Hello,

We sell small home electronics online and want to add an egg-shaped companion speaker robot for desks and bedside tables. It talks, plays music, turns its head to whoever is speaking and looks at them. We expect to sell 10,000 a year, many as sponsored gifts.

It must stay within 95 mm across and 135 mm high, and weigh under 300 g. It has a dark face with two glowing, smiling eyes, and the camera should not catch the eye. No sound or air openings should show from the front. Each robot comes with two sponsors' colours, in a field at least 30 mm high round the body, which the owner changes without tools.

The head should turn at least 80° each way at 40°/s. The camera gives a 1080p picture and must look at least 20° up and 8° down. The robot should hear a voice 2 m away and tell its direction, and its own speech and music should be clear at that distance.

Power comes through USB-C at 5 V, 10 W at most, and plugs with bodies up to 12.35 × 6.5 mm must fit. We also want an hour of ordinary use unplugged. Power and one action need controls on the robot itself. Rooms will be at 10 to 30 °C.

People will pick it up by the head, so allow for ten times its weight there. They will also twist the head by hand, and that must not break the drive. It should stand on a 10° slope.

Every unit travels by parcel, so it must survive a 1 m drop in its carton, and its battery must meet UN 38.3. Returned units should open with an ordinary screwdriver, so that we can change the battery and send them out again.

Kind regards

---

## What the robot has to withstand

I plan for 264 g with both sponsors' colours, of which the head is about 70 g. Both are estimates until we weigh a sample.

- **Lifted by the head:** 0.264 × 9.81 × 10 = 26 N, straight through the neck.
- **Twisted by hand:** something must slip before a tooth breaks.
- **Parcel drop:** I assume 100 g of shock inside the carton. The 19 g cell then pushes with 19 N, and the head with about 69 N.
- **Slope:** heavy parts go low, because an egg has a small foot.

Heights below are from the table.

## Four choices that set the layout

| Question | Chosen | Alternative | Why it loses |
|---|---|---|---|
| How does it look up? | Only the camera tilts, behind the visor | The whole head nods | At 20° the rim, radius 34 mm, drops 34 × sin 20° = 11.6 mm. The neck gap would have to grow from 5 mm and would pinch fingers |
| How does the head turn? | Motor to one side, gear pair, ball bearing | Motor shaft straight into the neck | The 26 N lift would pull on the shaft's press fit, and the shaft would block the harness |
| Where does the sound leave? | Driver faces down, outlets under the back and sides | Driver faces sideways | A 40 mm driver does not fit the bowl's 30.5 mm height and would cut into the sponsor's field |
| How do the colours change? | Stretched silicone sleeve | Hard tapered ring | On a 5° taper, 0.1 mm of diameter error moves a hard ring by 0.1 / (2 × tan 5°) = 0.6 mm, so it sits high or rattles |

The sleeve's narrow end has a free bore of 72 mm. It slips over the Ø71 head, then stretches by at least 0.6 mm of radius on the waist.

From below, the stack is: foot ring, sound chamber (10 to 31 mm), lid, cell, main board (46 mm), gear teeth (57 to 62 mm), bearing (64 to 69 mm), and head (74 to 119 mm).

## Turning the head

A geared stepper of 35 mN·m drives a 38-tooth pinion and a 52-tooth hub gear, module 0.5, at 22.5 mm centres.

- **Torque:** 35 × 52/38 × 0.9 = 43 mN·m at low speed. I expect about half at 45°/s. The head should need about 5 mN·m for friction and harness twist.
- **Hand twist:** the gearbox slips at 0.12 N·m. On the pinion's 9.5 mm pitch radius that is 12.6 N. Over 3.5 mm of mesh, 12.6 / (3.5 × 0.5 × 0.38) = 19 MPa. Backlash thins the teeth from 0.785 to 0.685 mm, which makes it about 19 × (0.785 / 0.685)² = 25 MPa. Moist PA6 yields at about 40 MPa and acetal at about 60.
- **Bearing:** a 6802, 15 × 24 × 5 mm. The hub gear clamps its inner ring to the neck, and a steel retainer holds its outer ring in the deck. The motor carries no head weight. In a sideways knock the neck's skirt, 0.6 mm above the deck, touches down and limits the rocking.
- **Stops:** a lug on the neck meets two ribs at ±95°. The controller homes there and counts steps, so there is no encoder.

## Tilting the camera

Camera and cradle weigh about 2 g, some 10 mm ahead of the axis: 0.002 × 9.81 × 10 = 0.20 mN·m. The axis is rated at 10 mN·m, from a small stepper of 12 mN·m. The motor sits on one cheek, and the cradle's far side turns in the other. A peg in a curved slot stops the cradle 3° beyond −10° and +25°.

The eyes' light could reflect off the visor into the lens. A wall on each side of the lens therefore reaches to 0.4 mm from the visor.

## Sound, voice and air

The 40 mm, 3 W driver closes a chamber of about 36 cm³, less its own bulk. Its sound leaves through eighteen outlets: 18 × 22.7 = 408 mm². Four microphones sit on a 20 mm circle under the crown, 97 mm above the driver. Sound crosses that circle in 0.020 / 343 = 58 µs, which is the delay available for finding direction.

Cooling air enters by five slots between the bowl's rear grooves and leaves by eight in the deck. The head draws air through its floor and lets it out by four slots at the back, under a white mesh. The heat spreader's rear corners end 0.5 mm short of the floor's slots: square ones would cover the ends of two.

## Materials and processes

At 10,000 a year, moulds suit every shaped plastic piece.

| Pieces | Material | Process | What it asks of the shape |
|---|---|---|---|
| Waist, neck, sound chamber, lid, cradle, eye mask | ABS | Injection moulding, straight pull | Draft on bosses and ribs, no undercuts |
| Bowl, head dome, two cheeks | ABS | Injection moulding with slides or a side pin | Side openings grouped by direction |
| Visor | Smoked PC | Polished injection moulding | Even 1.5 mm thickness |
| Hub gear; pinion | Acetal; PA6 | Injection moulding | All teeth in one mould half |
| Sleeves, button strip, microphone boots, grommet | Silicone | Compression moulding | One tool makes both sleeve colours |
| Bearing retainer; heat spreader | Galvanised steel; aluminium 1050 | Stamping | Flat, round holes |
| Foot ring; gasket and cell pads; meshes; diffusers; thermal pad | EPDM; foam; fabric; PC; silicone | Die cutting | Flat outlines |
| Five boards | FR4 | Etched, placed, reflowed | Screw holes clear of parts |

Bought parts are the steppers, bearing, driver, camera, protected 3.7 V, 1 Ah cell, connectors, switches, microphone membranes, a cable tie, hot melt and 38 thread-forming screws.

## Leads

The neck harness runs down the hollow spigot and twists between a grommet in the head and a tie under the deck. The hub gear's 9.4 × 5.2 mm slot passes its plug end first, as a section of 4.2 × 3 mm. The link lead from the USB-C socket shares 2 A over three cores, 0.67 A each, on contacts rated at 1 A.

## Assembly and service

The head is built complete, set into the bearing and clamped from below by the hub gear. The pan motor follows. Chamber, cell and main board form a chassis that slides up ribs in the waist and takes four long screws. The bowl closes the body.

To change the cell, peel off the foot ring, remove four bowl screws, four chassis screws and three board screws, unplug the leads, then lift the main board. With the chassis out, two holes in the deck reach all four dome screws as the head is turned. The glued foot ring must be replaced each time.

## Check against the brief

The model does not yet include two changes required below: the lower draw while charging, and a way for the robot to find its heading again after a hand twist.

| Target | Verdict |
|---|---|
| 95 mm across, 135 mm high | Met: 82.4 mm with a sleeve on, 119 mm |
| Under 300 g | Met by estimate: 264 g |
| Hidden camera, glowing eyes | Smoked visor; to be judged on samples |
| No openings from the front | Missed in part, when the head is turned. With the head straight, the outlets and air slots stay out of sight from normal eye height. Two 1.2 mm microphone holes would show on the front of the crown, so a 3.8 mm disc of white acoustic mesh, flush with the skin, covers each of the four. Its pores are under 0.1 mm, and from 0.5 m the eye parts no less than 500 × tan(1/60°) = 0.15 mm. At a 90° turn the dome's slots come into view at the side, under a coarser white mesh, as acoustic mesh would choke their weak draught. What the meshes cost in hearing and cooling, and whether holes or slots still show through as grey, is to be tested. The turned view stays open: the client must say whether slots under a mesh may show there; if not, they must move |
| Colour field 30 mm, no tools | Met: 35 mm, two sleeves |
| Turn 80° at 40°/s | Range met: 90°. The 45°/s is to be tested under load |
| Look 20° up, 8° down | Met: 25° and 10° |
| 1080p | Met by the module. The visor passes about a quarter of the light, so dim rooms are to be tested |
| Voice and direction at 2 m | To be tested |
| Clear sound at 2 m | To be tested. I expect a resonance near 2.8 kHz under the bowl, to be equalised |
| 5 V, 10 W | Met: the charger holds the inlet to 2 A |
| USB-C plug body | Met: window 13 × 7.2 mm |
| One hour unplugged | To be tested: 3.7 Wh allows at most 3.7 W on average |
| Controls on the robot | Both are there; that a press does not tip the robot is to be tested. Without the spare sleeve, about 14 g, the weight on the 17.5 mm foot resists at most 0.25 × 9.81 × 17.5 = 43 N·mm. A 2.2 N switch at 26.8 mm would take 59, and one finger would tip it over, so the switches click at 1 N: 1 × 26.8 = 27 N·mm. What the silicone strip and a finger pushing past the click add is to be measured against the 43 |
| 10 to 30 °C | Missed for charging in the warmest rooms; the rest is to be tested. I expect body air about 15 °C above the room, so at 30 °C it reaches 30 + 15 = 45 °C, the usual charging limit, and charging warms the cell further. The charger is set to stop there by the cell's thermistor, which protects the cell but leaves it uncharged. For release, the electronics must draw less while it charges; how much less is to be measured at 30 °C |
| Lift by the head | To be tested, above all the glued chamber lid. The two screws in the hub gear see 13 N each, and the bearing retainer's three see 9 N each plus prying |
| Hand twist | Teeth met: 25 MPa against about 40. The rest of the drive is to be tested, above all the stops, which the slipping gearbox does not protect. The robot loses its heading until it homes again, and nothing in the model tells it to: the neck needs a position sensor, or the controller must home at set times |
| 10° slope | Met by estimate: mass centre near 59 mm, tips at atan(17.5/59) = 16.5° |
| 1 m parcel drop | To be tested. The cell's pads see 19 N / 680 mm² = 0.03 MPa |
| UN 38.3 | To be tested; the cell supplier must certify it |
| Opens with a screwdriver | Met, with a new foot ring |

design.py (build123d, millimetres) builds the pieces and their assembly, and ends with product, the parts list, where each made piece names the folder of its shop programs. Part 1 of 3:

FILE: design.py
"""Egg-shaped companion speaker robot: the head pans on a ball bearing, a camera tilts behind the visor, the speaker sits in the bowl."""

import functools
import math

from build123d import *


# Skin. Outlines are (radius, height); azimuths count from the front, toward +x.
WALL = 2
DRAFT, STRAIGHT_PIN = 0.6, 5.2  # degrees on bosses and ribs; the depth of hole that goes without
FOOT_T, FOOT_R, FOOT_BORE_R = 2, 17.5, 9
SEAM_Z = 32.5  # between bowl and waist
BOWL_R, BOWL_EDGE = 40, 0.7
BOWL_SKIN = ((18.5, FOOT_T), (25.8, 6.7), (30.7, 10.9), (35.6, 16.9), (38.7, 23.3), (BOWL_R, SEAM_Z - BOWL_EDGE)), (30, 88.5)  # and the slope at each end
GROOVES, GROOVE_Z, GROOVE_R, GROOVE_DEPTH = 12, (7.2, 24.3), 1, 0.55
WAIST_R, WAIST_TOP_R, WAIST_BULGE = 39.7, 36.5, 0.25
WAIST_EDGE, DECK_EDGE = 0.5, 1
DECK_Z = 69  # top of the waist
NECK_R, NECK_WALL, NECK_GAP = 32, 1.5, 0.6
HEAD_Z, HEAD_TOP, HEAD_R, HEAD_WALL = 74, 119, 35.5, 2.5
HEAD_RIM_R, HEAD_RIM_Z = 34, 76  # the round under the head runs from this radius up to this height
HEAD_SKIN = ((HEAD_R, HEAD_RIM_Z), (34.4, 84.2), (32.7, 91.2), (28.9, 100.7), (22.9, 108.7), (14.4, 115), (0, HEAD_TOP)), (96, 180)
VISOR_EDGE = ((0, 82.3), (11, 82.8), (20, 84.4), (25.7, 87.3), (28, 92), (26.7, 97.4), (22.8, 102.7), (16.8, 107.3), (8.8, 110.6), (0, 111.7))  # (x, z)
VISOR_T, VISOR_FIT, VISOR_OPENING = 1.5, 0.992, 0.86  # visor and opening as shares of the recess
VISOR_APEX, VISOR_MIDDLE = (0, 5, 90), (0, -40, 102)  # the visor's edge is a cone from the apex, square to the skin  #
BAND_H, BAND_T, BAND_EDGE, BAND_STRETCH, BAND_X = 35, 1.5, 0.3, 0.6, -96
BAND_R = [WAIST_R - BAND_STRETCH - (WAIST_R - WAIST_TOP_R) * z / (DECK_Z - SEAM_Z) for z in (0, BAND_H)]  # inside, at its two edges

# Screws: thread-forming, 2 and 2.5 mm.
PILOT, CLEAR, BOSS, GRIP = 1.6, 2.3, 4.5, 6  # the grip is the pilot's depth in a long, cored post
BIG_PILOT, BIG_CLEAR, BIG_BOSS = 2, 2.8, 5.5
RIB, ROOT = 1.2, 0.5  # thickness of ribs, and the round in inside corners

# Press fits in plastic: a clear bore with ribs that the steel crushes.
CRUSH, CRUSH_RIB, CRUSH_LEAD, FIT_CLEAR = 0.1, 0.8, 0.6, 0.15  # on each side

# Bowl.
LAP_H, LAP_R, LAP_PLAY, LAP_KEY = 1.5, 38.75, 0.15, 6
BOWL_SCREW_R, BOWL_SCREW_Z, BOWL_PAD_Z, BOWL_PAD_D, BOWL_SINK_D = 13.5, 3.9, 5.3, 7.8, 4.6
OUTLETS, OUTLET_STEP, OUTLET_R, OUTLET_WEB = 18, 12, (18.2, 25.3), 1.3  # a fan of sound outlets under the back and sides
BAFFLE_R, BAFFLE_Z, DUCT_R, DUCT_AZIMUTH = 27.4, 16, 10.6, 62  # two rings and two walls lead the sound straight to the outlets
INLET_R, INLET_SPAN, INLET_W, INLET_AZIMUTHS = 31.5, 12, 2.4, range(120, 241, 30)  # cooling air comes in between the grooves at the back
PORT_SIZE, PORT_CORNER, PORT_Y = (13, 7.2), 1, 37.1  # window for the largest USB Type-C plug body, 12.35 x 6.5, and the socket's mouth
BUTTON_X, BUTTON_Z, BUTTON_D, BUTTON_PLAY = 14.5, 26.8, 3.6, 0.2
BUTTON_DISH_D, BUTTON_DISH = 7.6, 0.7  # each cap stands in a finger dish, flush with the skin
BUTTON_GAP = 0.15  # between plunger and switch
STRIP_T, STRIP_HALF, STRIP_Z = 1.1, 18, (25, 30.9)
SOCKET_BOARD_Z, SOCKET_BOARD_T, SOCKET_BOARD_R, SOCKET_BOARD_SPAN = 23.6, 1.2, (28, 36.2), (55, 167)
SOCKET_SCREWS = ((-8.4, 30.6), (8.4, 30.6))
SWITCH_Y, SWITCH_REACH, USB_REACH, USB_H = 29.3, 2.1, 3.4, 3.2
PORT_Z = SOCKET_BOARD_Z + SOCKET_BOARD_T + USB_H / 2
LINK_R, LINK_AZIMUTH, LINK_REST_AZIMUTH = 32.6, 240, 253  # the socket board's header, and the rib under it

# Sound chamber, with the driver facing down on a deflector.
CHAMBER_R, CHAMBER_WALL, CHAMBER_TAPER, CHAMBER_CORNER = 27.4, 1.8, 0.4, 3
CHAMBER_Z, LID_Z = 10, 31
LEDGE_Z = CHAMBER_Z + CHAMBER_WALL
DEFLECTOR_R, DEFLECTOR_H, WINDOW_R = (10.5, 8), 3, 17.5  # it fills the cone's hollow; the windows lie round its foot
DRIVER_D, DRIVER_RIM, DRIVER_DEPTH, DRIVER_SEAT = 40, 3.3, 17, 40.3  # standard 40 mm driver
GASKET_T, GASKET_FREE, GASKET_BORE = 1.4, 2, 34
DRIVER_Z = LEDGE_Z + GASKET_T
DRIVER_SCREW_R, DRIVER_SCREW_AZIMUTHS, TERMINAL_AZIMUTH = 22, (60, 180, 300), 150
MESH_D, MESH_T, MESH_HOLE = 46, 0.5, 5
MESH_Z = CHAMBER_Z - MESH_T
LID_R, TONGUE_H, TONGUE_T, CHAMBER_KEY = 35.5, 2, 1.3, 1.6
LID_TOP = LID_Z + WALL
LID_NOTCH_R, LID_NOTCH_AZIMUTHS = 28.3, (229, 279)  # the way of the link lead and of the cooling air
GUIDE_R, GUIDE_T, GUIDE_PLAY = 34.4, 0.9, 0.2  # four ribs in the waist centre and clock the lid
SPEAKER_LEAD_AT, SPEAKER_LEAD_HOLE = (-18, 9.5), 5.6  # it passes the lead's plug
CHASSIS_SCREWS, CHASSIS_POST_Z = ((-25, -17.5), (25, -17.5), (-19.6, 23.4), (19.6, 23.4)), 54
CELL_SIZE, CELL_BOARD, CELL_Y, CELL_PAD_T, CELL_ROOM = (42, 25, 10), 4, -14.5, 2, 0.5  # pouch cell 102540
CELL_PAD_SIZE, PAD_CORNER = (34, 20), 2
MAIN_Z, MAIN_T, MAIN_R, MAIN_BACK, MAIN_BAY = 46, 1.6, 35.2, 19.5, (26, -1.8)  # the bay clears the pan motor
MAIN_SCREWS = ((-29.5, -10.5), (29.5, -10.5), (12.5, -30))
CELL_Z = (LID_TOP + MAIN_Z - CELL_SIZE[2]) / 2  # between two foam pads, each squeezed by a quarter

# Pan axis: geared stepper, spur pair, ball bearing 6802.
PAN_RANGE, PAN_STOP = 90, 95
BEARING_BORE, BEARING_D, BEARING_W = 15, 24, 5
BEARING_Z = DECK_Z - BEARING_W
INNER_SHOULDER_R, OUTER_SHOULDER_R, LIP_T = 8.8, 10.6, 1.5  # each touches one ring only
RETAINER_D, RETAINER_T, RETAINER_SCREW_R = 38, 0.8, 15.6
MODULE, HUB_TEETH, PINION_TEETH, BACKLASH = 0.5, 52, 38, 0.2
PINION_Y = MODULE * (HUB_TEETH + PINION_TEETH) / 2
GEAR_Z, GEAR_W, HUB_PLATE_T = 58, 4, 1.6
PINION_W, PINION_HUB_H = 4.5, 5.5  # the teeth pass under the bearing's seat; the hub stands higher, under its keeper
GEAR_RIM_R, PINION_POCKET_R = 10.6, (3.9, 7.4)
SHROUD_R, SHROUD_SPAN, SHROUD_Z = (17.3, 18.5), 210, 57.5  # keeps the leads' loops off the teeth
NECK_BORE_R, NECK_SCREW_X, NECK_BOSS, TONGUE_PLAY = 5.8, 4.9, 4.2, 0.1
GUARD_R, GUARD_H, STOP_R, STOP_SPAN, STOP_H = (28.3, 29.7), 2, (22.6, 25), 20, 2.5
STOPS = [180 + side * (PAN_STOP + STOP_SPAN) for side in (-1, 1)]  # azimuths of the deck's two ribs
DECK_VENT_R, DECK_VENT_SPAN, DECK_VENT_W, DECK_VENT_AZIMUTHS = 32.9, 10.5, 1.6, (109, 126, 153, 170)  # each side of the back, under the head's rim
PAN_MOTOR = dict(can=24, high=19, offset=7, pitch=31, ear=7, ear_t=0.8, hole=3, boss=9, boss_h=1.5, shaft=5, long=10, flats=3, flats_l=6, cover=13, cover_out=16)
PAN_MOTOR_Z, FENCE, KEEPER_Z = 53, 1.5, 63.2
PINION_Z = PAN_MOTOR_Z + PAN_MOTOR["long"] - PAN_MOTOR["flats_l"]
PAN_SCREWS = [(side * PAN_MOTOR["pitch"] / 2, PINION_Y - PAN_MOTOR["offset"]) for side in (-1, 1)]

# Head.
FLOOR_TOP, FLOOR_R = HEAD_Z + WALL, HEAD_R - HEAD_WALL - 0.15
DOME_SCREW_R, DOME_SCREW_AZIMUTHS, DOME_POST_Z, DOME_POST = 27.6, (-150, -75, 75, 150), 89, 5.2
DOME_KEY_AZIMUTH, DOME_KEY_R, FORK_R, FORK_W, FORK_H = 110, 31.5, (31.25, 32.25), 8, 3  # a rib in the dome finds a fork on the neck
FLOOR_VENT_R, FLOOR_VENT_SPAN, FLOOR_VENT_W, FLOOR_VENT_AZIMUTHS = 27.2, 38, 2.5, (-113, -37, 37, 113)
DOME_VENT_SIZE, DOME_VENT_ZS = (18, 1.5), range(97, 107, 3)  # the head's warm air leaves at the back
SKIN_MESH_T, SKIN_MESH_PLAY, MIC_MESH_D, VENT_MESH_SIZE = 0.3, 0.1, 4, (22, 14)  # white meshes, flush with the skin, over the microphone holes and these slots
ACCESS_D, ACCESS_AZIMUTHS = 5, (-110, 110)  # holes in the deck; turning the head brings each dome screw over one
PROCESSOR_Z, PROCESSOR_T, PROCESSOR_R, PROCESSOR_BORE = 77.6, 1.2, 31, 10.4
PROCESSOR_TOP = PROCESSOR_Z + PROCESSOR_T
SPREADER_SIZE, SPREADER_T, SPREADER_Y, SPREADER_HOLE, THERMAL_PAD_SIZE, THERMAL_PAD_T = (44, 13.5), 0.8, 13.25, 6, (14, 11), 1
CHEEK_SCREW_X, CHEEK_SCREW_YS, CHEEK_BOSS_Z = 12.5, (-9, 11), 72.5
DOWEL_D, DOWEL_Y, DOWEL_PAD = 2, -3, 3.4  # two dowels locate the processor board and the tilt unit
MIC_R, MIC_HOLE, MIC_SPIGOT, MIC_SEAT_Z = 10, 1.2, 3.6, 112  # four microphones under the crown
MIC_BOARD_Z, MIC_BOARD_T, MIC_BOARD_R, MIC_SCREW_X, MIC_LEAD_Y = 110.5, 1, 14.3, 7, 3.8
MEMBRANE_D, MEMBRANE_T = 5, 0.25  # one on the board over each port keeps out dust and drips
BOOT_Z, BOOT_D, BOOT_BORE, BOOT_CUP, BOOT_SQUEEZE = MIC_BOARD_Z + MEMBRANE_T, 5.4, 3.3, 0.8, 0.3  # its cup is stretched over the spigot

# Tilt axis: a smaller geared stepper rocks the camera cradle between two cheeks, with the lens close behind the visor.
TILT_Y, TILT_Z, TILT_RANGE, TILT_OVERRUN = -8, 94, (-10, 25), 3
TILT_MOTOR = dict(can=16, high=14, offset=4.5, pitch=22, ear=5.6, ear_t=0.6, hole=2.3, boss=6, boss_h=1, shaft=3, long=8, flats=2, flats_l=5, cover=9, cover_out=11)
TILT_MOTOR_LEAN = 30  # the can lies behind and under the axis
CHEEK_X, CHEEK_OUT, CHEEK_BACK, CHEEK_RIM = 7, 15.5, 9, 3.5
FOOT_FRONTS, FOOT_BACK = {-1: -11.8, 1: -6.2}, 14  # the right foot ends behind the motor's ear
CHEEK_FACE, TILT_BOSS_X = CHEEK_X + WALL, 4.4  # the bosses stay 1.4 off the camera's lead
SPACERS, SPACER_SINK = ((5.5, 83), (-4.6, 103.2)), 0.8  # (y, z) of two posts that set the cheeks apart
PIVOT_D, PIVOT_PLAY, END_PLAY, PEG_D, PEG_R, PEG_PLAY = 3, 0.4, 0.5, 2, 5.5, 0.3
CAMERA_W, CAMERA_Y, CAMERA_RISE, LENS_D, LENS_Y = 8.5, (-12.3, -8), 2, 8, -17.5  # from the tilt axis
CRADLE_WALL, CRADLE_HUB, CRADLE_SIDE_X = 1.4, 5.6, -5.35

# Eyes: two smiling arcs behind the visor.
EYE_X, EYE_Z, EYE_R, EYE_SPAN, EYE_W = 11.7, 95.2, 4.9, 105, 1.3
EYE_BOARD_Y, EYE_BOARD_T = -16.5, 0.8
FACE_OUTLINE = ((17.9, 82), (17.9, 98.8), (14.6, 102.4), (5.8, 102.4), (5.8, 86.5))  # (x, z) of one half, round the notch for the lens
EYE_CHAMBER_Z, DIFFUSER_OUTLINE, DIFFUSER_CORNER = 95.8, ((7.1, 96), (16.6, 96), (16.6, 98.3), (14.05, 101.1), (7.1, 101.1)), 0.6
MASK_Y, MASK_DEPTH, MASK_WALL, DIFFUSER_T = EYE_BOARD_Y - EYE_BOARD_T, 3.2, 1.2, 0.5
HOOD_Z, HOOD_T, HOOD_REACH, HOOD_GAP = (93.5, 106.5), 1.3, 12, 0.4  # a wall each side of the lens, up to the visor, keeps the eyes' light out of it
EYE_SCREW_X, EYE_SCREW_Z, EYE_BLOCK, EYE_LEAD_AT = 12.5, 88, 4, (-13, 93.3)
EYE_PEG_D, EYE_PEG_Z, FLANGE_T = 1.6, 84.3, 1.5

# Wire-to-board connectors, PicoBlade 1.25: ways, x, y, turn, and whether it hangs under the board.
PITCH, PLUG_IN, PLUG_L = 1.25, 3.2, 4.2
MAIN_SOCKETS = {"speaker": (2, -17.5, 13.9, 90, True), "pan": (4, 17, -9.5, 180, False), "neck": (6, -17.6, -9.5, 180, False), "link": (8, -24.5, 5.2, 180, True)}
HEAD_SOCKETS = {"eyes": (3, -19.7, -6.2, 90, False), "tilt": (4, 15.5, 17.9, 0, False), "mics": (5, -24, 6, -90, False), "neck": (6, -15.9, 17.4, 0, False)}
FLEX_SOCKET_Y = -22.5
CELL_SOCKET, CELL_PITCH, CELL_PLUG_IN, CELL_PLUG_L = (3, 26, 11, 180, True), 2.5, 5.6, 7.5  # JST XH
HARNESS_D, TIE_Y, TIE_BAR_Z, TIE_BAR, TIE_WINDOW = 2.2, -25.5, 62.9, (2.4, 1.5), (4, 3.2)  # the neck harness is tied to a bar under the deck

UP = (Align.CENTER, Align.CENTER, Align.MIN)
DOWN = (Align.CENTER, Align.CENTER, Align.MAX)


def polar(r, azimuth):
    return r * math.sin(math.radians(azimuth)), -r * math.cos(math.radians(azimuth))


def heading(angle):
    return math.cos(math.radians(angle)), math.sin(math.radians(angle))


BOWL_SCREWS = [polar(BOWL_SCREW_R, 45 + 90 * k) for k in range(4)]
DRIVER_SCREWS = [polar(DRIVER_SCREW_R, a) for a in DRIVER_SCREW_AZIMUTHS]
RETAINER_SCREWS = [polar(RETAINER_SCREW_R, 120 * k) for k in range(3)]
NECK_SCREWS = [(-NECK_SCREW_X, 0), (NECK_SCREW_X, 0)]
DOME_SCREWS = [polar(DOME_SCREW_R, a) for a in DOME_SCREW_AZIMUTHS]
ACCESS_HOLES = [polar(DOME_SCREW_R, a) for a in ACCESS_AZIMUTHS]
CHEEK_SCREWS = [(side * CHEEK_SCREW_X, y) for side in (-1, 1) for y in CHEEK_SCREW_YS if y > FOOT_FRONTS[side]]
DOWELS = [(-CHEEK_SCREW_X, DOWEL_Y), (CHEEK_SCREW_X, DOWEL_Y)]
SPREADER_HOLES = [(side * CHEEK_SCREW_X, CHEEK_SCREW_YS[1] - SPREADER_Y) for side in (-1, 1)]
MICS = [polar(MIC_R, 45 + 90 * k) for k in range(4)]
MIC_SCREWS = [(-MIC_SCREW_X, 0), (MIC_SCREW_X, 0)]
EYE_SCREWS = [(-EYE_SCREW_X, EYE_SCREW_Z), (EYE_SCREW_X, EYE_SCREW_Z)]
EYE_PEGS = [(-EYE_SCREW_X, EYE_PEG_Z), (EYE_SCREW_X, EYE_PEG_Z)]
LINK_HEADER = (MAIN_SOCKETS["link"][0], *polar(LINK_R, LINK_AZIMUTH), LINK_AZIMUTH - 180, False)
TILT_MOTOR_PLANE = Plane((CHEEK_FACE, TILT_Y, TILT_Z), x_dir=(0, *heading(270 - TILT_MOTOR_LEAN)), z_dir=(-1, 0, 0))
TILT_SCREWS = [tuple(TILT_MOTOR_PLANE.from_local_coords((side * TILT_MOTOR["pitch"] / 2, -TILT_MOTOR["offset"])))[1:] for side in (-1, 1)]  # (y, z)


# Features that many pieces share.
def turned(*corners):
    """A solid of revolution about z through (radius, height) corners; a third figure rounds its corner."""
    with BuildPart() as ring:
        with BuildSketch(Plane.XZ) as section:
            with BuildLine():
                Polyline(*[corner[:2] for corner in corners], close=True)
            make_face()
            for r, z, radius in (corner for corner in corners if len(corner) == 3):
                fillet(section.vertices().sort_by_distance((r, z))[0], radius)
        revolve(axis=Axis.Z)
    return ring.part


def taper(length):
    return abs(length) * math.tan(math.radians(DRAFT))


def boss(d, root, tip, at=(0, 0)):
    """An upright boss with draft, d across at its tip."""
    r = d / 2
    return Pos(*at) * turned((0, root), (r + taper(tip - root), root), (r, tip), (0, tip))


def post(d, root, tip, at):
    """A boss that stands on a flat wall with a rounded root."""
    foot, sunk = d / 2 + taper(tip - root), root - math.copysign(0.2, tip - root)
    return Pos(*at) * turned((0, sunk), (foot + 1.1 * ROOT, sunk), (foot + 1.1 * ROOT, root), (foot, root, ROOT), (d / 2, tip), (0, tip))


def pilot(d, mouth, floor, at=(0, 0)):
    """A cored hole with a lead-in at its mouth. A deep one has draft, and is d across a third of the way in."""
    lead, depth = math.copysign(0.3, floor - mouth), abs(floor - mouth)
    draw = taper(depth) if depth > STRAIGHT_PIN else 0
    return Pos(*at) * turned((0, mouth), (d / 2 + draw / 3 + 0.3, mouth), (d / 2 + draw / 3, mouth + lead), (d / 2 - 2 * draw / 3, floor), (0, floor))


def rib(length, width, root, tip, at=(0, 0), turn=0):
    """An upright rib with draft, length by width at its tip."""
    grow = 2 * taper(tip - root)
    with BuildPart() as web:
        with BuildSketch(Plane.XY.offset(root)):
            Rectangle(length + grow, width + grow)
        with BuildSketch(Plane.XY.offset(tip)):
            Rectangle(length, width)
        loft(ruled=True)
    return Pos(*at) * Rot(0, 0, turn) * web.part


def spoke(at, r0, r1, width, root, tip):
    """A radial rib from radius r0 to r1, on the ray through a point."""
    turn = math.degrees(math.atan2(at[1], at[0]))
    return rib(r1 - r0, width, root, tip, [(r0 + r1) / 2 * v for v in heading(turn)], turn)


def sector(inner, outer, start, end):
    """A part of a ring, from one azimuth to another."""
    with BuildSketch() as part_ring:
        Circle(outer)
        Circle(inner, mode=Mode.SUBTRACT)
        Polygon((0, 0), *[polar(2 * outer, start + (end - start) * k / 3) for k in range(4)], align=None, mode=Mode.INTERSECT)
    return part_ring.sketch


def stop(azimuth, root, tip):
    """A curved rib that takes the head's torque on its end."""
    with BuildPart() as block:
        with BuildSketch(Plane.XY.offset(root)):
            add(sector(*STOP_R, azimuth - STOP_SPAN / 2, azimuth + STOP_SPAN / 2))
        extrude(amount=tip - root, taper=DRAFT)
    return block.part


def vents(radius, azimuths, span, width, low, high):
    """Curved slots about the upright axis."""
    with BuildPart() as slots:
        with BuildSketch(Plane.XY.offset(low)):
            add([arc_slot((0, 0), radius, azimuth - 90 - span / 2, span, width) for azimuth in azimuths])
        extrude(amount=high - low)
    return slots.part


def peg(d, root, tip, at):
    """A locating pin with draft and a lead-in, d across at its root."""
    r = d / 2 - taper(tip - root)
    return Pos(*at) * turned((0, root), (d / 2, root), (r, tip - math.copysign(0.5, tip - root)), (r - 0.3, tip), (0, tip))


def crush_rib(root, tip, at):
    """An upright round rib, pointed at the end where the steel comes in."""
    r = CRUSH_RIB / 2
    return Pos(*at) * turned((0, root), (r, root), (r, tip - math.copysign(CRUSH_LEAD, tip - root)), (r / 4, tip), (0, tip))


def shaft_ribs(motor, root, tip):
    """Two ribs centre a bore on a stepper's shaft; a pair on each flat carries the torque without play."""
    x, y = (motor[size] / 2 - CRUSH + CRUSH_RIB / 2 for size in ("shaft", "flats"))
    apart = motor["shaft"] / 5
    return [crush_rib(root, tip, (side * u, v)) for side in (-1, 1) for u, v in ((x, 0), (apart, y), (apart, -y))]


def skin_line(skin, inset=0):
    """The skin's outline in x and y, or the line that runs a wall's thickness inside it."""
    points, slopes = skin
    ends = [heading(a) for a in slopes]
    line = Edge.make_spline([Vector(*p) for p in points], [Vector(*e) for e in ends], scale=False)
    if not inset:
        return line
    return Edge.make_spline([line @ (k / 10) + Vector(0, 0, inset).cross(line % (k / 10)) for k in range(11)], [Vector(*e) for e in ends], scale=False)


def skin_point(skin, z):
    """The point of the skin's outline at a height, and the outward normal there."""
    line, low, high = skin_line(skin), 0, 1
    for _ in range(25):
        middle = (low + high) / 2
        low, high = (middle, high) if (line @ middle).Y < z else (low, middle)
    return line @ low, (line % low).cross(Vector(0, 0, 1))


@functools.cache
def bowl_body(inset=0):
    """The bowl as one solid up to above the seam, or the room inside it."""
    line, top = skin_line(BOWL_SKIN, inset), SEAM_Z + 5
    with BuildPart() as body:
        with BuildSketch(Plane.XZ):
            with BuildLine():
                add(line)
                Polyline(line @ 1, ((line @ 1).X, top), (0, top), (0, (line @ 0).Y), line @ 0)
            make_face()
        revolve(axis=Axis.Z)
    return Rot(0, 0, -90) * body.part


@functools.cache
def head_body(inset=0):
    """The head as one solid from under its rim to the crown, or the room inside it."""
    line, bottom = skin_line(HEAD_SKIN, inset), HEAD_Z - 5
    with BuildPart() as body:
        with BuildSketch(Plane.XZ):
            with BuildLine():
                add(line)
                Polyline(line @ 1, (0, bottom), ((line @ 0).X + 0.1, bottom), line @ 0)
            make_face()
        revolve(axis=Axis.Z)
    return Rot(0, 0, 90) * body.part


@functools.cache
def visor_cone(share=1):
    """The cone through the visor's edge, shrunk about the visor's middle."""
    apex, middle = Vector(VISOR_APEX), Vector(VISOR_MIDDLE)
    half = [Vector(x, -math.sqrt(skin_point(HEAD_SKIN, z)[0].X ** 2 - x * x), z) for x, z in VISOR_EDGE]
    rays = [p - apex for p in half + [Vector(-p.X, p.Y, p.Z) for p in half[-2:0:-1]]]
    flat = [middle + (apex + ray * ((middle.Y - apex.Y) / ray.Y) - middle) * share for ray in rays]
    return Solid.make_loft([Wire([Edge.make_spline([apex + (p - apex) * depth for p in flat], periodic=True)]) for depth in (0.2, 1.4)], ruled=True)


def groove():
    """One round-bottomed groove of the bowl, on the +x side."""
    low, high = GROOVE_Z
    spots = [point + out * (GROOVE_R - GROOVE_DEPTH) for point, out in (skin_point(BOWL_SKIN, z) for z in (low, (low + high) / 2, high))]
    arc = Edge.make_three_point_arc(*[(p.X, 0, p.Y) for p in spots])
    with BuildPart() as cutter:
        with BuildSketch(Plane(arc @ 0, x_dir=(0, 1, 0), z_dir=arc % 0)):
            Circle(GROOVE_R)
        sweep(path=arc)
        for end, way in ((0, -1), (1, 1)):
            with Locations(Plane(arc @ end, x_dir=(0, 1, 0), z_dir=arc % end * way)):
                Sphere(GROOVE_R, 0, 90, align=UP)
    return cutter.part


def rear_openings():
    """The window for the USB-C plug, and the two button holes in their dishes, along y."""
    with BuildPart() as openings:
        with BuildSketch(Plane.XZ.offset(-32)):
            with Locations((-BUTTON_X, BUTTON_Z), (BUTTON_X, BUTTON_Z)):
                Circle(BUTTON_DISH_D / 2)
        extrude(amount=-30)
        add(bowl_body(BUTTON_DISH), mode=Mode.SUBTRACT)
        with BuildSketch(Plane.XZ.offset(-33.5)):
            with Locations((0, PORT_Z)):
                RectangleRounded(*PORT_SIZE, PORT_CORNER)
        with BuildSketch(Plane.XZ.offset(-32)):
            with Locations((-BUTTON_X, BUTTON_Z), (BUTTON_X, BUTTON_Z)):
                Circle(BUTTON_D / 2 + BUTTON_PLAY)
        extrude(amount=-30)
    return openings.part


def teeth(count):
    """The outline of an involute spur gear, 20 degrees, with a tooth on +x."""
    r = MODULE * count / 2
    base, root, tip = r * math.cos(math.radians(20)), r - 1.25 * MODULE, r + MODULE
    involute = lambda at: math.tan(a := math.acos(min(base / at, 1))) - a
    half = lambda at: (math.pi * MODULE - BACKLASH) / (4 * r) + involute(r) - involute(at)
    spot = lambda at, angle: (at * math.cos(angle), at * math.sin(angle))
    step = 2 * math.pi / count
    with BuildSketch() as gear:
        with BuildLine():
            for a in (k * step for k in range(count)):
                ThreePointArc(*(spot(at, a - half(at)) for at in (root, r, tip)))
                Line(spot(tip, a - half(tip)), spot(tip, a + half(tip)))
                ThreePointArc(*(spot(at, a + half(at)) for at in (tip, r, root)))
                ThreePointArc(spot(root, a + half(root)), spot(root - 0.1 * MODULE, a + step / 2), spot(root, a + step - half(root)))
        make_face()
    return gear.sketch


def two_flats(motor, play=0):
    """The section of a stepper's shaft at its two flats."""
    with BuildSketch() as section:
        Circle((motor["shaft"] + play) / 2)
        Rectangle(motor["shaft"] + 1, motor["flats"] + play, mode=Mode.INTERSECT)
    return section.sketch


def arc_slot(centre, radius, start, span, width):
    with BuildSketch() as slot:
        SlotArc(CenterArc(centre, radius, start, span, mode=Mode.PRIVATE), width)
    return slot.sketch


def face_outline():
    """Eye board and eye mask seen from the front."""
    with BuildSketch() as face:
        Polygon(*FACE_OUTLINE, *[(-x, z) for x, z in FACE_OUTLINE[::-1]], align=None)
        fillet(face.vertices(), 1)
    return face.sketch


# Shells.
def outlet():
    """One wedge of the fan of sound outlets, at the back."""
    with BuildSketch() as wedge:
        Polygon(*[(side * (r * math.tan(math.radians(OUTLET_STEP / 2)) - OUTLET_WEB / 2), r) for side in (1, -1) for r in OUTLET_R[::side]], align=None)
        fillet(wedge.vertices(), 0.8)
    return wedge.sketch


def sound_duct():
    """The walls that shut off the bowl's middle and front under the chamber."""
    corner = CHAMBER_R - CHAMBER_TAPER - CHAMBER_CORNER
    with BuildPart() as duct:
        add([spoke(polar(1, side * DUCT_AZIMUTH), DUCT_R - RIB / 2, BAFFLE_R + RIB / 2, RIB, FOOT_T, BAFFLE_Z - 1) for side in (-1, 1)])
        add(turned((0, MESH_Z), (corner, MESH_Z), (corner + BAFFLE_Z - MESH_Z, BAFFLE_Z), (0, BAFFLE_Z)), mode=Mode.SUBTRACT)
        add(turned((DUCT_R - RIB - 0.1, FOOT_T), (DUCT_R + 0.1, FOOT_T), (DUCT_R, MESH_Z), (DUCT_R - RIB, MESH_Z)))
        add(turned((BAFFLE_R - 0.1, MESH_Z), (BAFFLE_R + RIB, MESH_Z), (BAFFLE_R + RIB - 0.1, BAFFLE_Z), (BAFFLE_R + 0.4, BAFFLE_Z), (BAFFLE_R, BAFFLE_Z - 0.4)))
        add(bowl_body(WALL / 2), mode=Mode.INTERSECT)
    return duct.part


def make_bowl():
    line = skin_line(BOWL_SKIN)
    with BuildPart() as bowl:
        with BuildSketch(Plane.YZ):
            with BuildLine():
                add(line)
                RadiusArc(line @ 1, (BOWL_R - BOWL_EDGE, SEAM_Z), -BOWL_EDGE)
                Polyline((BOWL_R - BOWL_EDGE, SEAM_Z), (0, SEAM_Z), (0, FOOT_T), line @ 0)
            make_face()
        revolve(axis=Axis.Z)
        add(bowl_body(WALL), mode=Mode.SUBTRACT)
        with BuildSketch(Plane.XY.offset(SEAM_Z - LAP_H)):  # rebate for the waist's lip, with a key at the back
            Circle(LAP_R + LAP_PLAY)
            with Locations((0, LAP_R)):
                Rectangle(LAP_KEY - 2 * LAP_PLAY, 4, mode=Mode.SUBTRACT)
        extrude(amount=2 * LAP_H, mode=Mode.SUBTRACT)
        cutter = groove()
        add([Rot(0, 0, (k + 0.5) * 360 / GROOVES) * cutter for k in range(GROOVES)], mode=Mode.SUBTRACT)
        add([boss(BOWL_PAD_D, FOOT_T + 1, BOWL_PAD_Z, at) for at in BOWL_SCREWS])
        with Locations(Plane.XY.offset(FOOT_T).rotated((180, 0, 0))):
            with Locations(*BOWL_SCREWS):
                CounterBoreHole(CLEAR / 2, BOWL_SINK_D / 2, BOWL_SCREW_Z - FOOT_T, BOWL_PAD_Z)
        add(sound_duct())
        add([boss(BOSS, LEDGE_Z, SOCKET_BOARD_Z, at) & bowl_body(WALL / 2) for at in SOCKET_SCREWS])
        add([spoke(at, BAFFLE_R + 0.7, BOWL_R, RIB, LEDGE_Z, SOCKET_BOARD_Z - 1) & bowl_body(WALL / 2) for at in SOCKET_SCREWS])  # carry the USB plug's push
        add(spoke(polar(1, LINK_REST_AZIMUTH), LINK_R - 2, BOWL_R, RIB, LEDGE_Z, SOCKET_BOARD_Z) & bowl_body(WALL / 2))  # carries the link plug's push
        add([pilot(PILOT, SOCKET_BOARD_Z, LEDGE_Z, at) & bowl_body(WALL - 0.2) for at in SOCKET_SCREWS], mode=Mode.SUBTRACT)
        with BuildSketch():
            add([Rot(0, 0, OUTLET_STEP * (k - (OUTLETS - 1) / 2)) * outlet() for k in range(OUTLETS)])
        extrude(amount=LEDGE_Z, mode=Mode.SUBTRACT)
        add(vents(INLET_R, INLET_AZIMUTHS, INLET_SPAN, INLET_W, 0, SOCKET_BOARD_Z), mode=Mode.SUBTRACT)
        add(rear_openings(), mode=Mode.SUBTRACT)
    return bowl.part


def ear_fence():
    """A rib beside a post; it reaches past the pan motor's ear and so sets the gears' centre distance."""
    ear, tip = PAN_MOTOR["ear"] / 2 + 0.05, PAN_MOTOR_Z - FENCE
    with BuildPart() as fence:
        add(rib(RIB, ear + FENCE - BIG_PILOT, DECK_Z - WALL + ROOT, tip, (0, (ear + FENCE + BIG_PILOT) / 2)))
        with BuildSketch(Plane.YZ):
            Polygon((0, tip), (ear + 0.5, tip), (ear, PAN_MOTOR_Z - PAN_MOTOR["ear_t"]), (ear, PAN_MOTOR_Z), (0, PAN_MOTOR_Z), align=None)
        extrude(amount=RIB, both=True, mode=Mode.SUBTRACT)
    return fence.part


def deck_vents():
    return vents(DECK_VENT_R, [side * a for a in DECK_VENT_AZIMUTHS for side in (-1, 1)], DECK_VENT_SPAN, DECK_VENT_W, DECK_Z - WALL - DECK_EDGE, DECK_Z)


def tie_window():
    """The hole in the deck over the tie's bar."""
    return rib(*TIE_WINDOW, DECK_Z, TIE_BAR_Z + TIE_BAR[1], (0, TIE_Y))


def make_waist():
    under, seat, lip = DECK_Z - WALL, BEARING_D / 2 + FIT_CLEAR, BEARING_Z - LIP_T
    middle = ((WAIST_R + WAIST_TOP_R) / 2 + WAIST_BULGE, (SEAM_Z + DECK_Z) / 2)
    with BuildPart() as waist:
        with BuildSketch(Plane.XZ) as section:
            with BuildLine():
                ThreePointArc((WAIST_R, SEAM_Z), middle, (WAIST_TOP_R, DECK_Z))
                Polyline((WAIST_TOP_R, DECK_Z), (seat + 0.4, DECK_Z), (seat + taper(BEARING_W), DECK_Z - 0.4), (seat, BEARING_Z), (OUTER_SHOULDER_R, BEARING_Z), (OUTER_SHOULDER_R, lip),
                         (seat + WALL - 0.2, lip), (seat + WALL - 0.1, under), (WAIST_TOP_R - WALL + 0.2, under))  # deck and bearing seat
                ThreePointArc((WAIST_TOP_R - WALL + 0.2, under), (middle[0] - WALL, middle[1]), (WAIST_R - WALL, SEAM_Z))
                Polyline((WAIST_R - WALL, SEAM_Z), (WAIST_R - WALL + 0.05, SEAM_Z - LAP_H), (LAP_R - 0.05, SEAM_Z - LAP_H), (LAP_R, SEAM_Z), (WAIST_R, SEAM_Z))  # lip
            make_face()
            for corner, radius in (((WAIST_R, SEAM_Z), WAIST_EDGE), ((WAIST_TOP_R, DECK_Z), DECK_EDGE), ((WAIST_TOP_R - WALL, under), DECK_EDGE), ((seat + WALL, under), ROOT)):
                fillet(section.vertices().sort_by_distance(corner)[0], radius)
        revolve(axis=Axis.Z)
        with Locations((0, LAP_R, SEAM_Z)):  # notch for the bowl's key
            Box(LAP_KEY, 6, LAP_H, align=DOWN, mode=Mode.SUBTRACT)
        add(turned((GUARD_R[0] - 1, DECK_Z - ROOT), (GUARD_R[1] + 1, DECK_Z - ROOT), (GUARD_R[1] + 1, DECK_Z), (GUARD_R[1], DECK_Z, ROOT), (GUARD_R[1] - 0.1, DECK_Z + GUARD_H),
                   (GUARD_R[0] + 0.1, DECK_Z + GUARD_H), (GUARD_R[0], DECK_Z, ROOT), (GUARD_R[0] - 1, DECK_Z)))  # guard ring inside the neck
        add([stop(azimuth, DECK_Z, DECK_Z + STOP_H) for azimuth in STOPS])
        add([boss(ACCESS_D, DECK_Z + GUARD_H, under, at) for at in ACCESS_HOLES], mode=Mode.SUBTRACT)
        add([crush_rib(BEARING_Z, DECK_Z - 0.5, polar(BEARING_D / 2 - CRUSH + CRUSH_RIB / 2, 60 * k)) for k in range(6)])
        keeper = PAN_MOTOR["shaft"] / 2 + 0.4  # a tube over the pinion keeps it on its shaft
        add(Pos(0, PINION_Y) * turned((keeper, KEEPER_Z), (keeper + RIB, KEEPER_Z), (keeper + RIB + 0.05, under + ROOT), (keeper - 0.05, under + ROOT)))
        add([post(BOSS, under, lip, at) for at in RETAINER_SCREWS])
        add([pilot(PILOT, DECK_Z, lip, at) for at in RETAINER_SCREWS], mode=Mode.SUBTRACT)
        for spots, tip in ((CHASSIS_SCREWS, CHASSIS_POST_Z), (PAN_SCREWS, PAN_MOTOR_Z)):
            add([post(BIG_BOSS, under, tip, at) for at in spots])
            add([pilot(BIG_PILOT, tip, under, at) for at in spots], mode=Mode.SUBTRACT)
        add([Pos(*at) * Rot(0, 0, turn) * ear_fence() for at in PAN_SCREWS for turn in (0, 180)])
        inside = turned((0, LID_Z), (LAP_R - 0.5, LID_Z), (LAP_R - 0.5, SEAM_Z), (WAIST_TOP_R - WALL / 2, DECK_Z), (0, DECK_Z))
        add([spoke(at, math.hypot(*at) + BIG_PILOT, WAIST_R, RIB, under + ROOT, CHASSIS_POST_Z + 2) & inside for at in CHASSIS_SCREWS])
        add([spoke(at, GUIDE_R, WAIST_R, GUIDE_T, under + ROOT, LID_Z) & inside for at in CHASSIS_SCREWS])
        with BuildSketch(Plane.XY.offset(SHROUD_Z)):
            add(sector(*SHROUD_R, -SHROUD_SPAN / 2, SHROUD_SPAN / 2))
        extrude(amount=under + ROOT - SHROUD_Z, taper=-DRAFT)
        add(rib(TIE_WINDOW[0] + 2 * TIE_BAR[1], TIE_BAR[0], under + ROOT, TIE_BAR_Z, (0, TIE_Y)))
        add(tie_window(), mode=Mode.SUBTRACT)
        add(deck_vents(), mode=Mode.SUBTRACT)
    return waist.part


@functools.cache
def dome_room():
    """The hollow of the dome, round its bosses."""
    within = head_body(HEAD_WALL - 0.5)
    with BuildPart() as room:
        add(head_body(HEAD_WALL))
        for at in DOME_SCREWS:
            add((boss(BOSS, HEAD_TOP, DOME_POST_Z, at) + spoke(at, DOME_SCREW_R, HEAD_R, RIB, HEAD_TOP, DOME_POST_Z + 1)) & within, mode=Mode.SUBTRACT)
        add(spoke(polar(1, DOME_KEY_AZIMUTH), DOME_KEY_R, HEAD_R, RIB, DOME_POST_Z, FLOOR_TOP + 0.3) & within, mode=Mode.SUBTRACT)
        add([boss(BOSS, HEAD_TOP, MIC_BOARD_Z, at) for at in MIC_SCREWS], mode=Mode.SUBTRACT)
        add([boss(MIC_SPIGOT, HEAD_TOP, MIC_SEAT_Z, at) for at in MICS], mode=Mode.SUBTRACT)
        add([pilot(PILOT, DOME_POST_Z, DOME_POST_Z + 11, at) & head_body(HEAD_WALL - 0.2) for at in DOME_SCREWS])  # cored up to the wall
        add([pilot(PILOT, MIC_BOARD_Z, MIC_BOARD_Z + 5.6, at) for at in MIC_SCREWS])
    return room.part


def mic_holes():
    return [Pos(*at, MIC_SEAT_Z) * Solid.make_cylinder(MIC_HOLE / 2, HEAD_TOP - MIC_SEAT_Z) for at in MICS]


def dome_vents():
    """Level slots that widen toward the back."""
    start = HEAD_R / 2
    with BuildPart() as slots:
        with BuildSketch(Plane.XZ.offset(-start)):
            with Locations(*[(0, z) for z in DOME_VENT_ZS]):
                SlotOverall(*DOME_VENT_SIZE)
        extrude(amount=-HEAD_R, taper=-DRAFT)
    return slots.part


@functools.cache
def dome_outside():
    line = skin_line(HEAD_SKIN)
    with BuildPart() as outside:
        with BuildSketch(Plane.XZ):
            with BuildLine():
                add(line)
                Polyline(line @ 1, (0, HEAD_Z), (HEAD_RIM_R, HEAD_Z))
                TangentArc((HEAD_R, HEAD_RIM_Z), (HEAD_RIM_R, HEAD_Z), tangent=(-0.02, -1))
            make_face()
        revolve(axis=Axis.Z)
    return Rot(0, 0, 90) * outside.part


def mic_mesh_room(play=0):
    """An upright cylinder round the first microphone hole."""
    r = MIC_MESH_D / 2 - play
    return Pos(*MICS[0]) * turned((0, MIC_SEAT_Z), (r, MIC_SEAT_Z), (r, HEAD_TOP), (0, HEAD_TOP))


def vent_mesh_room(play=0):
    """A block along y round the dome's slots."""
    wide, high = VENT_MESH_SIZE
    with BuildPart() as room:
        with BuildSketch(Plane.XZ.offset(-HEAD_R / 2)):
            with Locations((0, sum(DOME_VENT_ZS) / len(DOME_VENT_ZS))):
                RectangleRounded(wide - 2 * play, high - 2 * play, PAD_CORNER)
        extrude(amount=-HEAD_R)
    return room.part


def mesh_recesses():
    """The dome's shallow recesses for the white meshes. The half turn keeps the body's seam off them."""
    with BuildPart() as recesses:
        add([Rot(0, 0, 90 * k) * mic_mesh_room() for k in range(4)])
        add(vent_mesh_room())
        add(Rot(0, 0, 180) * head_body(SKIN_MESH_T), mode=Mode.SUBTRACT)
    return recesses.part


def skin_mesh(room):
    """The outermost layer of the head inside a room."""
    with BuildPart() as mesh:
        add(room)
        add(Rot(0, 0, 180) * head_body(), mode=Mode.INTERSECT)
        add(Rot(0, 0, 180) * head_body(SKIN_MESH_T), mode=Mode.SUBTRACT)
    return mesh.part


def make_head_dome():
    with BuildPart() as dome:
        add(dome_outside())
        add(dome_room(), mode=Mode.SUBTRACT)
        add(visor_cone() - head_body(VISOR_T), mode=Mode.SUBTRACT)  # the visor's recess
        add(visor_cone(VISOR_OPENING), mode=Mode.SUBTRACT)
        add(mesh_recesses(), mode=Mode.SUBTRACT)
        add(mic_holes(), mode=Mode.SUBTRACT)
        add(dome_vents(), mode=Mode.SUBTRACT)
    return dome.part


def make_visor():
    with BuildPart() as visor:
        add(head_body())
        add(visor_cone(VISOR_FIT), mode=Mode.INTERSECT)
        add(head_body(VISOR_T), mode=Mode.SUBTRACT)
    return visor.part


def make_mic_mesh():
    """Cut flat, and laid on the curve of the crown."""
    return skin_mesh(mic_mesh_room(SKIN_MESH_PLAY))


def make_vent_mesh():
    return skin_mesh(vent_mesh_room(SKIN_MESH_PLAY))


def key_fork():
    """Two prongs with a funnel between them, at the front."""
    (inner, outer), gap, foot, top = FORK_R, RIB / 2 + 0.15, FLOOR_TOP - 0.2, FLOOR_TOP + FORK_H
    with BuildPart() as fork:
        with BuildSketch(Plane.XZ):
            Polygon((gap, foot), (FORK_W / 2, foot), (FORK_W / 2 - 0.1, top), (gap + FORK_H / 2, top), (gap, top - FORK_H / 2), align=None)
            mirror(about=Plane.YZ)
        extrude(amount=FLOOR_R)
        add(turned((inner, foot), (outer, foot), (outer, top), (inner, top)), mode=Mode.INTERSECT)
    return fork.part


def make_neck():
    """The black neck is the head's floor; its hollow spigot turns in the bearing."""
    edge, skirt, spigot = FLOOR_R, DECK_Z + NECK_GAP, BEARING_BORE / 2 - FIT_CLEAR
    with BuildPart() as neck:
        add(turned((NECK_BORE_R, BEARING_Z), (spigot - 0.4, BEARING_Z), (spigot - taper(BEARING_W), BEARING_Z + 0.4), (spigot, DECK_Z), (INNER_SHOULDER_R - 0.1, DECK_Z), (INNER_SHOULDER_R, HEAD_Z, 2 * ROOT),
                   (NECK_R - NECK_WALL - 0.1, HEAD_Z, ROOT), (NECK_R - NECK_WALL, skirt), (NECK_R - 0.2, skirt), (NECK_R, HEAD_Z, ROOT), (edge, HEAD_Z), (edge - 0.05, FLOOR_TOP - 0.4), (edge - 0.4, FLOOR_TOP),
                   (NECK_BORE_R + 0.7, FLOOR_TOP), (NECK_BORE_R + 0.2, FLOOR_TOP - 0.5)))
        add([boss(NECK_BOSS, BEARING_Z, BEARING_Z + 8, at) for at in NECK_SCREWS])
        add([pilot(PILOT, BEARING_Z, BEARING_Z + 7, at) for at in NECK_SCREWS], mode=Mode.SUBTRACT)
        add([crush_rib(DECK_Z, BEARING_Z + 0.5, polar(BEARING_BORE / 2 + CRUSH - CRUSH_RIB / 2, 60 * k)) for k in range(6)])
        add(stop(180, HEAD_Z, skirt))  # the lug that meets the deck's stops
        add([post(DOME_POST, FLOOR_TOP, DOME_POST_Z, at) for at in DOME_SCREWS])
        add([boss(CLEAR, DOME_POST_Z, HEAD_Z, at) for at in DOME_SCREWS], mode=Mode.SUBTRACT)
        add([post(BOSS, root, tip, at) for at in CHEEK_SCREWS for root, tip in ((FLOOR_TOP, PROCESSOR_Z), (HEAD_Z, CHEEK_BOSS_Z))])
        add([pilot(PILOT, PROCESSOR_Z, CHEEK_BOSS_Z, at) for at in CHEEK_SCREWS], mode=Mode.SUBTRACT)
        add([post(DOWEL_PAD, FLOOR_TOP, PROCESSOR_Z, at) for at in DOWELS])
        add([peg(DOWEL_D, PROCESSOR_Z, PROCESSOR_TOP + WALL + 0.5, at) for at in DOWELS])
        add(Rot(0, 0, DOME_KEY_AZIMUTH) * key_fork())
        add(vents(FLOOR_VENT_R, FLOOR_VENT_AZIMUTHS, FLOOR_VENT_SPAN, FLOOR_VENT_W, HEAD_Z, FLOOR_TOP), mode=Mode.SUBTRACT)
    return neck.part


def make_band():
    """A sleeve that is stretched over the waist."""
    low, high = BAND_R
    with BuildPart() as band:
        with BuildSketch(Plane.XZ) as section:
            Polygon((low, 0), (low + BAND_T, 0), (high + BAND_T, BAND_H), (high, BAND_H), align=None)
            fillet(section.vertices(), BAND_EDGE)
        revolve(axis=Axis.Z)
    return band.part


# Inside the bowl.
def make_chamber():
    seat, inner, outer, rim = DRIVER_SEAT / 2, CHAMBER_R - CHAMBER_WALL, CHAMBER_R - CHAMBER_TAPER, DRIVER_Z + DRIVER_RIM
    (foot, crown), top = DEFLECTOR_R, LEDGE_Z + DEFLECTOR_H
    with BuildPart() as chamber:
        add(turned((0, top - CHAMBER_WALL), (crown - 0.7, top - CHAMBER_WALL, ROOT), (foot - 0.7, CHAMBER_Z), (outer - CHAMBER_CORNER, CHAMBER_Z, 2), (outer, CHAMBER_Z + CHAMBER_CORNER, 2),
                   (CHAMBER_R, LID_Z), (inner, LID_Z), (inner - CHAMBER_TAPER, LEDGE_Z + 2, 1), (inner - CHAMBER_TAPER - 2, LEDGE_Z, 1), (foot, LEDGE_Z), (crown, top, 2), (0, top)))
        add(turned((seat, LEDGE_Z), (seat + 1.4, LEDGE_Z), (seat + 1.3, rim - 1), (seat, rim - 1)))  # the driver's seat
        add([boss(BOSS, LEDGE_Z, rim, at) for at in DRIVER_SCREWS])
        add([spoke(at, DRIVER_SCREW_R, inner + 0.5, RIB, LEDGE_Z, rim - 1) for at in DRIVER_SCREWS])
        add(turned((WINDOW_R, LEDGE_Z), (seat, LEDGE_Z), (seat + 0.1, rim), (WINDOW_R, rim)), mode=Mode.SUBTRACT)
        add([pilot(PILOT, rim, rim - 5.6, at) for at in DRIVER_SCREWS], mode=Mode.SUBTRACT)
        with BuildSketch(Plane.XY.offset(CHAMBER_Z)) as windows:  # three, between the arms that carry the bowl's screws
            add(sector(foot + 0.3, WINDOW_R, DUCT_AZIMUTH + 3, 360 - DUCT_AZIMUTH - 3))
            with PolarLocations(BOWL_SCREW_R, 4, 45):
                Rectangle(WINDOW_R, BOSS + 0.3, mode=Mode.SUBTRACT)
            fillet(windows.vertices().filter_by(lambda v: abs(v.Y) > 1), 1)
        extrude(amount=CHAMBER_WALL, mode=Mode.SUBTRACT)
        add([boss(BOSS, CHAMBER_Z, BOWL_PAD_Z, at) for at in BOWL_SCREWS])
        add([pilot(PILOT, BOWL_PAD_Z, LEDGE_Z - RIB, at) for at in BOWL_SCREWS], mode=Mode.SUBTRACT)
        add(spoke((0, -1), inner - 1.2, inner + 0.5, CHAMBER_KEY, LEDGE_Z, LID_Z))  # clocks the lid
    return chamber.part


def guide_notch():
    """A notch for one of the waist's guide ribs, on the +x side; its upper half is a funnel."""
    half, middle = GUIDE_T / 2 + GUIDE_PLAY, LID_Z + WALL / 2
    with BuildPart() as notch:
        with BuildSketch(Plane.YZ.offset(GUIDE_R - GUIDE_PLAY)):
            Polygon((-half, LID_Z), (half, LID_Z), (half, middle), (half + WALL / 2, LID_TOP), (-half - WALL / 2, LID_TOP), (-half, middle), align=None)
        extrude(amount=WALL)
    return notch.part


def make_chamber_lid():
    tongue, (long, wide, _) = CHAMBER_R - CHAMBER_WALL - 0.15, CELL_SIZE
    with BuildPart() as lid:
        add(turned((tongue - TONGUE_T, LID_Z), (tongue - TONGUE_T + 0.05, LID_Z - TONGUE_H), (tongue - 0.3, LID_Z - TONGUE_H), (tongue - 0.05, LID_Z - TONGUE_H + 0.4), (tongue, LID_Z)))
        with Locations((0, -tongue, LID_Z)):
            Box(CHAMBER_KEY + 0.4, 6, TONGUE_H, align=DOWN, mode=Mode.SUBTRACT)
        with BuildSketch(Plane.XY.offset(LID_Z)) as plate:
            Circle(LID_R)
            add(sector(LID_NOTCH_R, BOWL_R, *LID_NOTCH_AZIMUTHS), mode=Mode.SUBTRACT)
            fillet(plate.vertices().filter_by(lambda v: v.X < 0), 1.5)
            with Locations(SPEAKER_LEAD_AT):
                Circle(SPEAKER_LEAD_HOLE / 2, mode=Mode.SUBTRACT)
        extrude(amount=WALL)
        add([Rot(0, 0, math.degrees(math.atan2(y, x))) * guide_notch() for x, y in CHASSIS_SCREWS], mode=Mode.SUBTRACT)
        add([post(BIG_BOSS, LID_TOP, CHASSIS_POST_Z, at) for at in CHASSIS_SCREWS])
        add([boss(BIG_CLEAR, LID_Z, CHASSIS_POST_Z, at) for at in CHASSIS_SCREWS], mode=Mode.SUBTRACT)
        add([post(BOSS, LID_TOP, MAIN_Z, at) for at in MAIN_SCREWS])
        add([pilot(PILOT, MAIN_Z, MAIN_Z - GRIP, at) for at in MAIN_SCREWS], mode=Mode.SUBTRACT)
        add([boss(CLEAR, LID_Z, MAIN_Z - GRIP, at) for at in MAIN_SCREWS], mode=Mode.SUBTRACT)  # cored from below
        out, fence = CELL_ROOM + RIB / 2, CELL_Z + 4  # the cell's pocket
        add([rib(RIB, wide / 4, LID_TOP, fence, (side * (long / 2 + out), CELL_Y + wide / 5)) for side in (-1, 1)])
        add(rib(long / 3, RIB, LID_TOP, fence, (0, CELL_Y - wide / 2 - out)))
        add([rib(long / 6, RIB, LID_TOP, fence, (side * long / 3, CELL_Y + wide / 2 + out)) for side in (-1, 1)])
    return lid.part


def make_button_strip():
    """Silicone of 80 Shore A: the caps stand further out of their dishes than gap, squeeze and the switch's 0.2 mm of travel."""
    low, high = STRIP_Z
    with BuildPart() as strip:
        with Locations((0, SWITCH_Y, low)):
            Box(2 * STRIP_HALF, 15, high - low, align=(Align.CENTER, Align.MIN, Align.MIN))
        add(bowl_body(WALL + STRIP_T), mode=Mode.SUBTRACT)
        with Locations(*[(side * BUTTON_X, SWITCH_Y + SWITCH_REACH + BUTTON_GAP, low) for side in (-1, 1)]):  # plungers
            Box(BUTTON_D - 0.4, 6, BUTTON_D, align=(Align.CENTER, Align.MIN, Align.MIN))
        add(bowl_body(WALL), mode=Mode.INTERSECT)
        with BuildPart(mode=Mode.PRIVATE) as caps:
            with BuildSketch(Plane.XZ.offset(-SWITCH_Y)):
                with Locations((-BUTTON_X, BUTTON_Z), (BUTTON_X, BUTTON_Z)):
                    Circle(BUTTON_D / 2 - 0.05)
            extrude(amount=-15)
            add(bowl_body(), mode=Mode.INTERSECT)
            add(bowl_body(WALL + STRIP_T / 2), mode=Mode.SUBTRACT)
        add(caps.part)
        with Locations((0, PORT_Y, PORT_Z)):  # bridges the USB-C plug
            Box(PORT_SIZE[0], 10, PORT_SIZE[1], mode=Mode.SUBTRACT)
    return strip.part

def flat_ring(outer, inner, thickness):
    with BuildPart() as ring:
        with BuildSketch():
            Circle(outer)
            Circle(inner, mode=Mode.SUBTRACT)
        extrude(amount=thickness)
    return ring.part


def flat_pad(size, thickness):
    with BuildPart() as pad:
        with BuildSketch():
            RectangleRounded(*size, PAD_CORNER)
        extrude(amount=thickness)
    return pad.part


def make_foot_ring():
    return flat_ring(FOOT_R, FOOT_BORE_R, FOOT_T)


def make_driver_gasket():
    return flat_ring(DRIVER_D / 2, GASKET_BORE / 2, GASKET_FREE)


def make_dust_mesh():
    with BuildPart() as mesh:
        with BuildSketch():
            Circle(MESH_D / 2)
            with Locations(*BOWL_SCREWS):
                Circle(MESH_HOLE / 2, mode=Mode.SUBTRACT)
        extrude(amount=MESH_T)
    return mesh.part


def make_cell_pad():
    return flat_pad(CELL_PAD_SIZE, CELL_PAD_T)


# Pan drive.
def make_hub_gear():
    top, rim, plate = GEAR_Z + GEAR_W, GEAR_RIM_R, BEARING_Z - HUB_PLATE_T
    cup, web, tongue = INNER_SHOULDER_R - HUB_PLATE_T, top - 1.8, NECK_BORE_R - TONGUE_PLAY
    with BuildPart() as hub:
        with BuildSketch(Plane.XY.offset(GEAR_Z)):
            add(teeth(HUB_TEETH))
        extrude(amount=GEAR_W)
        add(boss(2 * INNER_SHOULDER_R - 0.1, top, BEARING_Z))
        add(turned((0, GEAR_Z), (rim, GEAR_Z), (rim - 0.1, web, ROOT), (cup + 0.05, web), (cup, plate, 0.3), (0, plate)), mode=Mode.SUBTRACT)
        with BuildSketch(Plane.XY.offset(BEARING_Z)):  # two tongues centre the gear in the neck and carry its torque
            Circle(tongue)
            with Locations(*NECK_SCREWS):
                Circle(NECK_BOSS / 2 + 0.15, mode=Mode.SUBTRACT)
            Rectangle(2 * tongue, 4.6, mode=Mode.SUBTRACT)
        extrude(amount=2)
        with BuildSketch(Plane.XY.offset(GEAR_Z)):  # the way of the neck harness; its plug passes end first
            SlotOverall(9.4, 5.2, rotation=90)
        extrude(amount=DECK_Z - GEAR_Z, mode=Mode.SUBTRACT)
        add([pilot(CLEAR, BEARING_Z, plate, at) for at in NECK_SCREWS], mode=Mode.SUBTRACT)
    return hub.part


def make_pinion():
    hub, rim = PINION_POCKET_R
    with BuildPart() as pinion:
        with BuildSketch():
            add(teeth(PINION_TEETH))
            add(two_flats(PAN_MOTOR, FIT_CLEAR), mode=Mode.SUBTRACT)
        extrude(amount=PINION_HUB_H)
        chamfer(pinion.faces().sort_by(Axis.Z)[0].inner_wires()[0].edges(), 0.3)
        add(shaft_ribs(PAN_MOTOR, PINION_HUB_H, 0.4))
        add(turned((hub, PINION_HUB_H), (PINION_Y, PINION_HUB_H), (PINION_Y, PINION_W), (rim, PINION_W),
                   (rim - 0.1, WALL, ROOT), (hub + 0.1, WALL, ROOT)), mode=Mode.SUBTRACT)  # cored between the hub and the lower, toothed rim
    return pinion.part


def make_retainer():
    with BuildPart() as retainer:
        with BuildSketch():
            Circle(RETAINER_D / 2)
            Circle(OUTER_SHOULDER_R, mode=Mode.SUBTRACT)
            with Locations(*RETAINER_SCREWS):
                Circle(CLEAR / 2, mode=Mode.SUBTRACT)
        extrude(amount=RETAINER_T)
    return retainer.part


# Inside the head. Cheeks and cradle are drawn along x.
def open_slot(x, y, width):
    """A slot for a screw or a peg, that widens away from the middle."""
    out, half = math.copysign(CHEEK_OUT - CHEEK_FACE, x), width / 2
    with BuildSketch() as slot:
        with Locations((x, y)):
            Circle(half)
            Polygon((0, -half), (out, -half - 0.2), (out, half + 0.2), (0, half), align=None)
    return slot.sketch


def eye_pilot(side):
    return Plane.XZ * pilot(PILOT, -EYE_BOARD_Y, -EYE_BOARD_Y - EYE_BLOCK, (side * EYE_SCREW_X, EYE_SCREW_Z))


def cheek(side, outline):
    """A side wall of the tilt unit, with a foot, and a block and a flange for the eye board; their slots open outward."""
    root, tip, draw = side * CHEEK_FACE, side * CHEEK_OUT, taper(CHEEK_OUT - CHEEK_FACE)
    front, flange = FOOT_FRONTS[side], FACE_OUTLINE[0][1]
    with BuildPart() as wall:
        with BuildSketch(Plane.YZ.offset(side * CHEEK_X)) as plate:
            Polygon((EYE_BOARD_Y, PROCESSOR_TOP), (CHEEK_BACK, PROCESSOR_TOP), *outline, (EYE_BOARD_Y, TILT_Z + 5), align=None)
            fillet(plate.vertices().filter_by(lambda v: v.Y > PROCESSOR_TOP + 1), 2)
        extrude(amount=side * WALL)
        for y, z, long, high in (((front + FOOT_BACK) / 2, PROCESSOR_TOP + WALL / 2, FOOT_BACK - front, WALL), (EYE_BOARD_Y + EYE_BLOCK / 2, EYE_SCREW_Z, EYE_BLOCK, BOSS),
                                 (EYE_BOARD_Y + FLANGE_T / 2, (flange + EYE_SCREW_Z) / 2, FLANGE_T, EYE_SCREW_Z - flange)):
            add(Plane.YZ * rib(long - 2 * draw, high - 2 * draw, root, tip, (y, z)))
        with BuildSketch(Plane.XY.offset(PROCESSOR_TOP)):
            add([open_slot(x, y, CLEAR) for x, y in CHEEK_SCREWS if x * side > 0])
            add(open_slot(side * CHEEK_SCREW_X, DOWEL_Y, DOWEL_D + 0.2))
        extrude(amount=WALL, mode=Mode.SUBTRACT)
        with BuildSketch(Plane.XZ.offset(-EYE_BOARD_Y)):
            add(open_slot(side * EYE_SCREW_X, EYE_PEG_Z, EYE_PEG_D + 0.2))
        extrude(amount=-FLANGE_T, mode=Mode.SUBTRACT)
        add(eye_pilot(side), mode=Mode.SUBTRACT)
    return wall.part
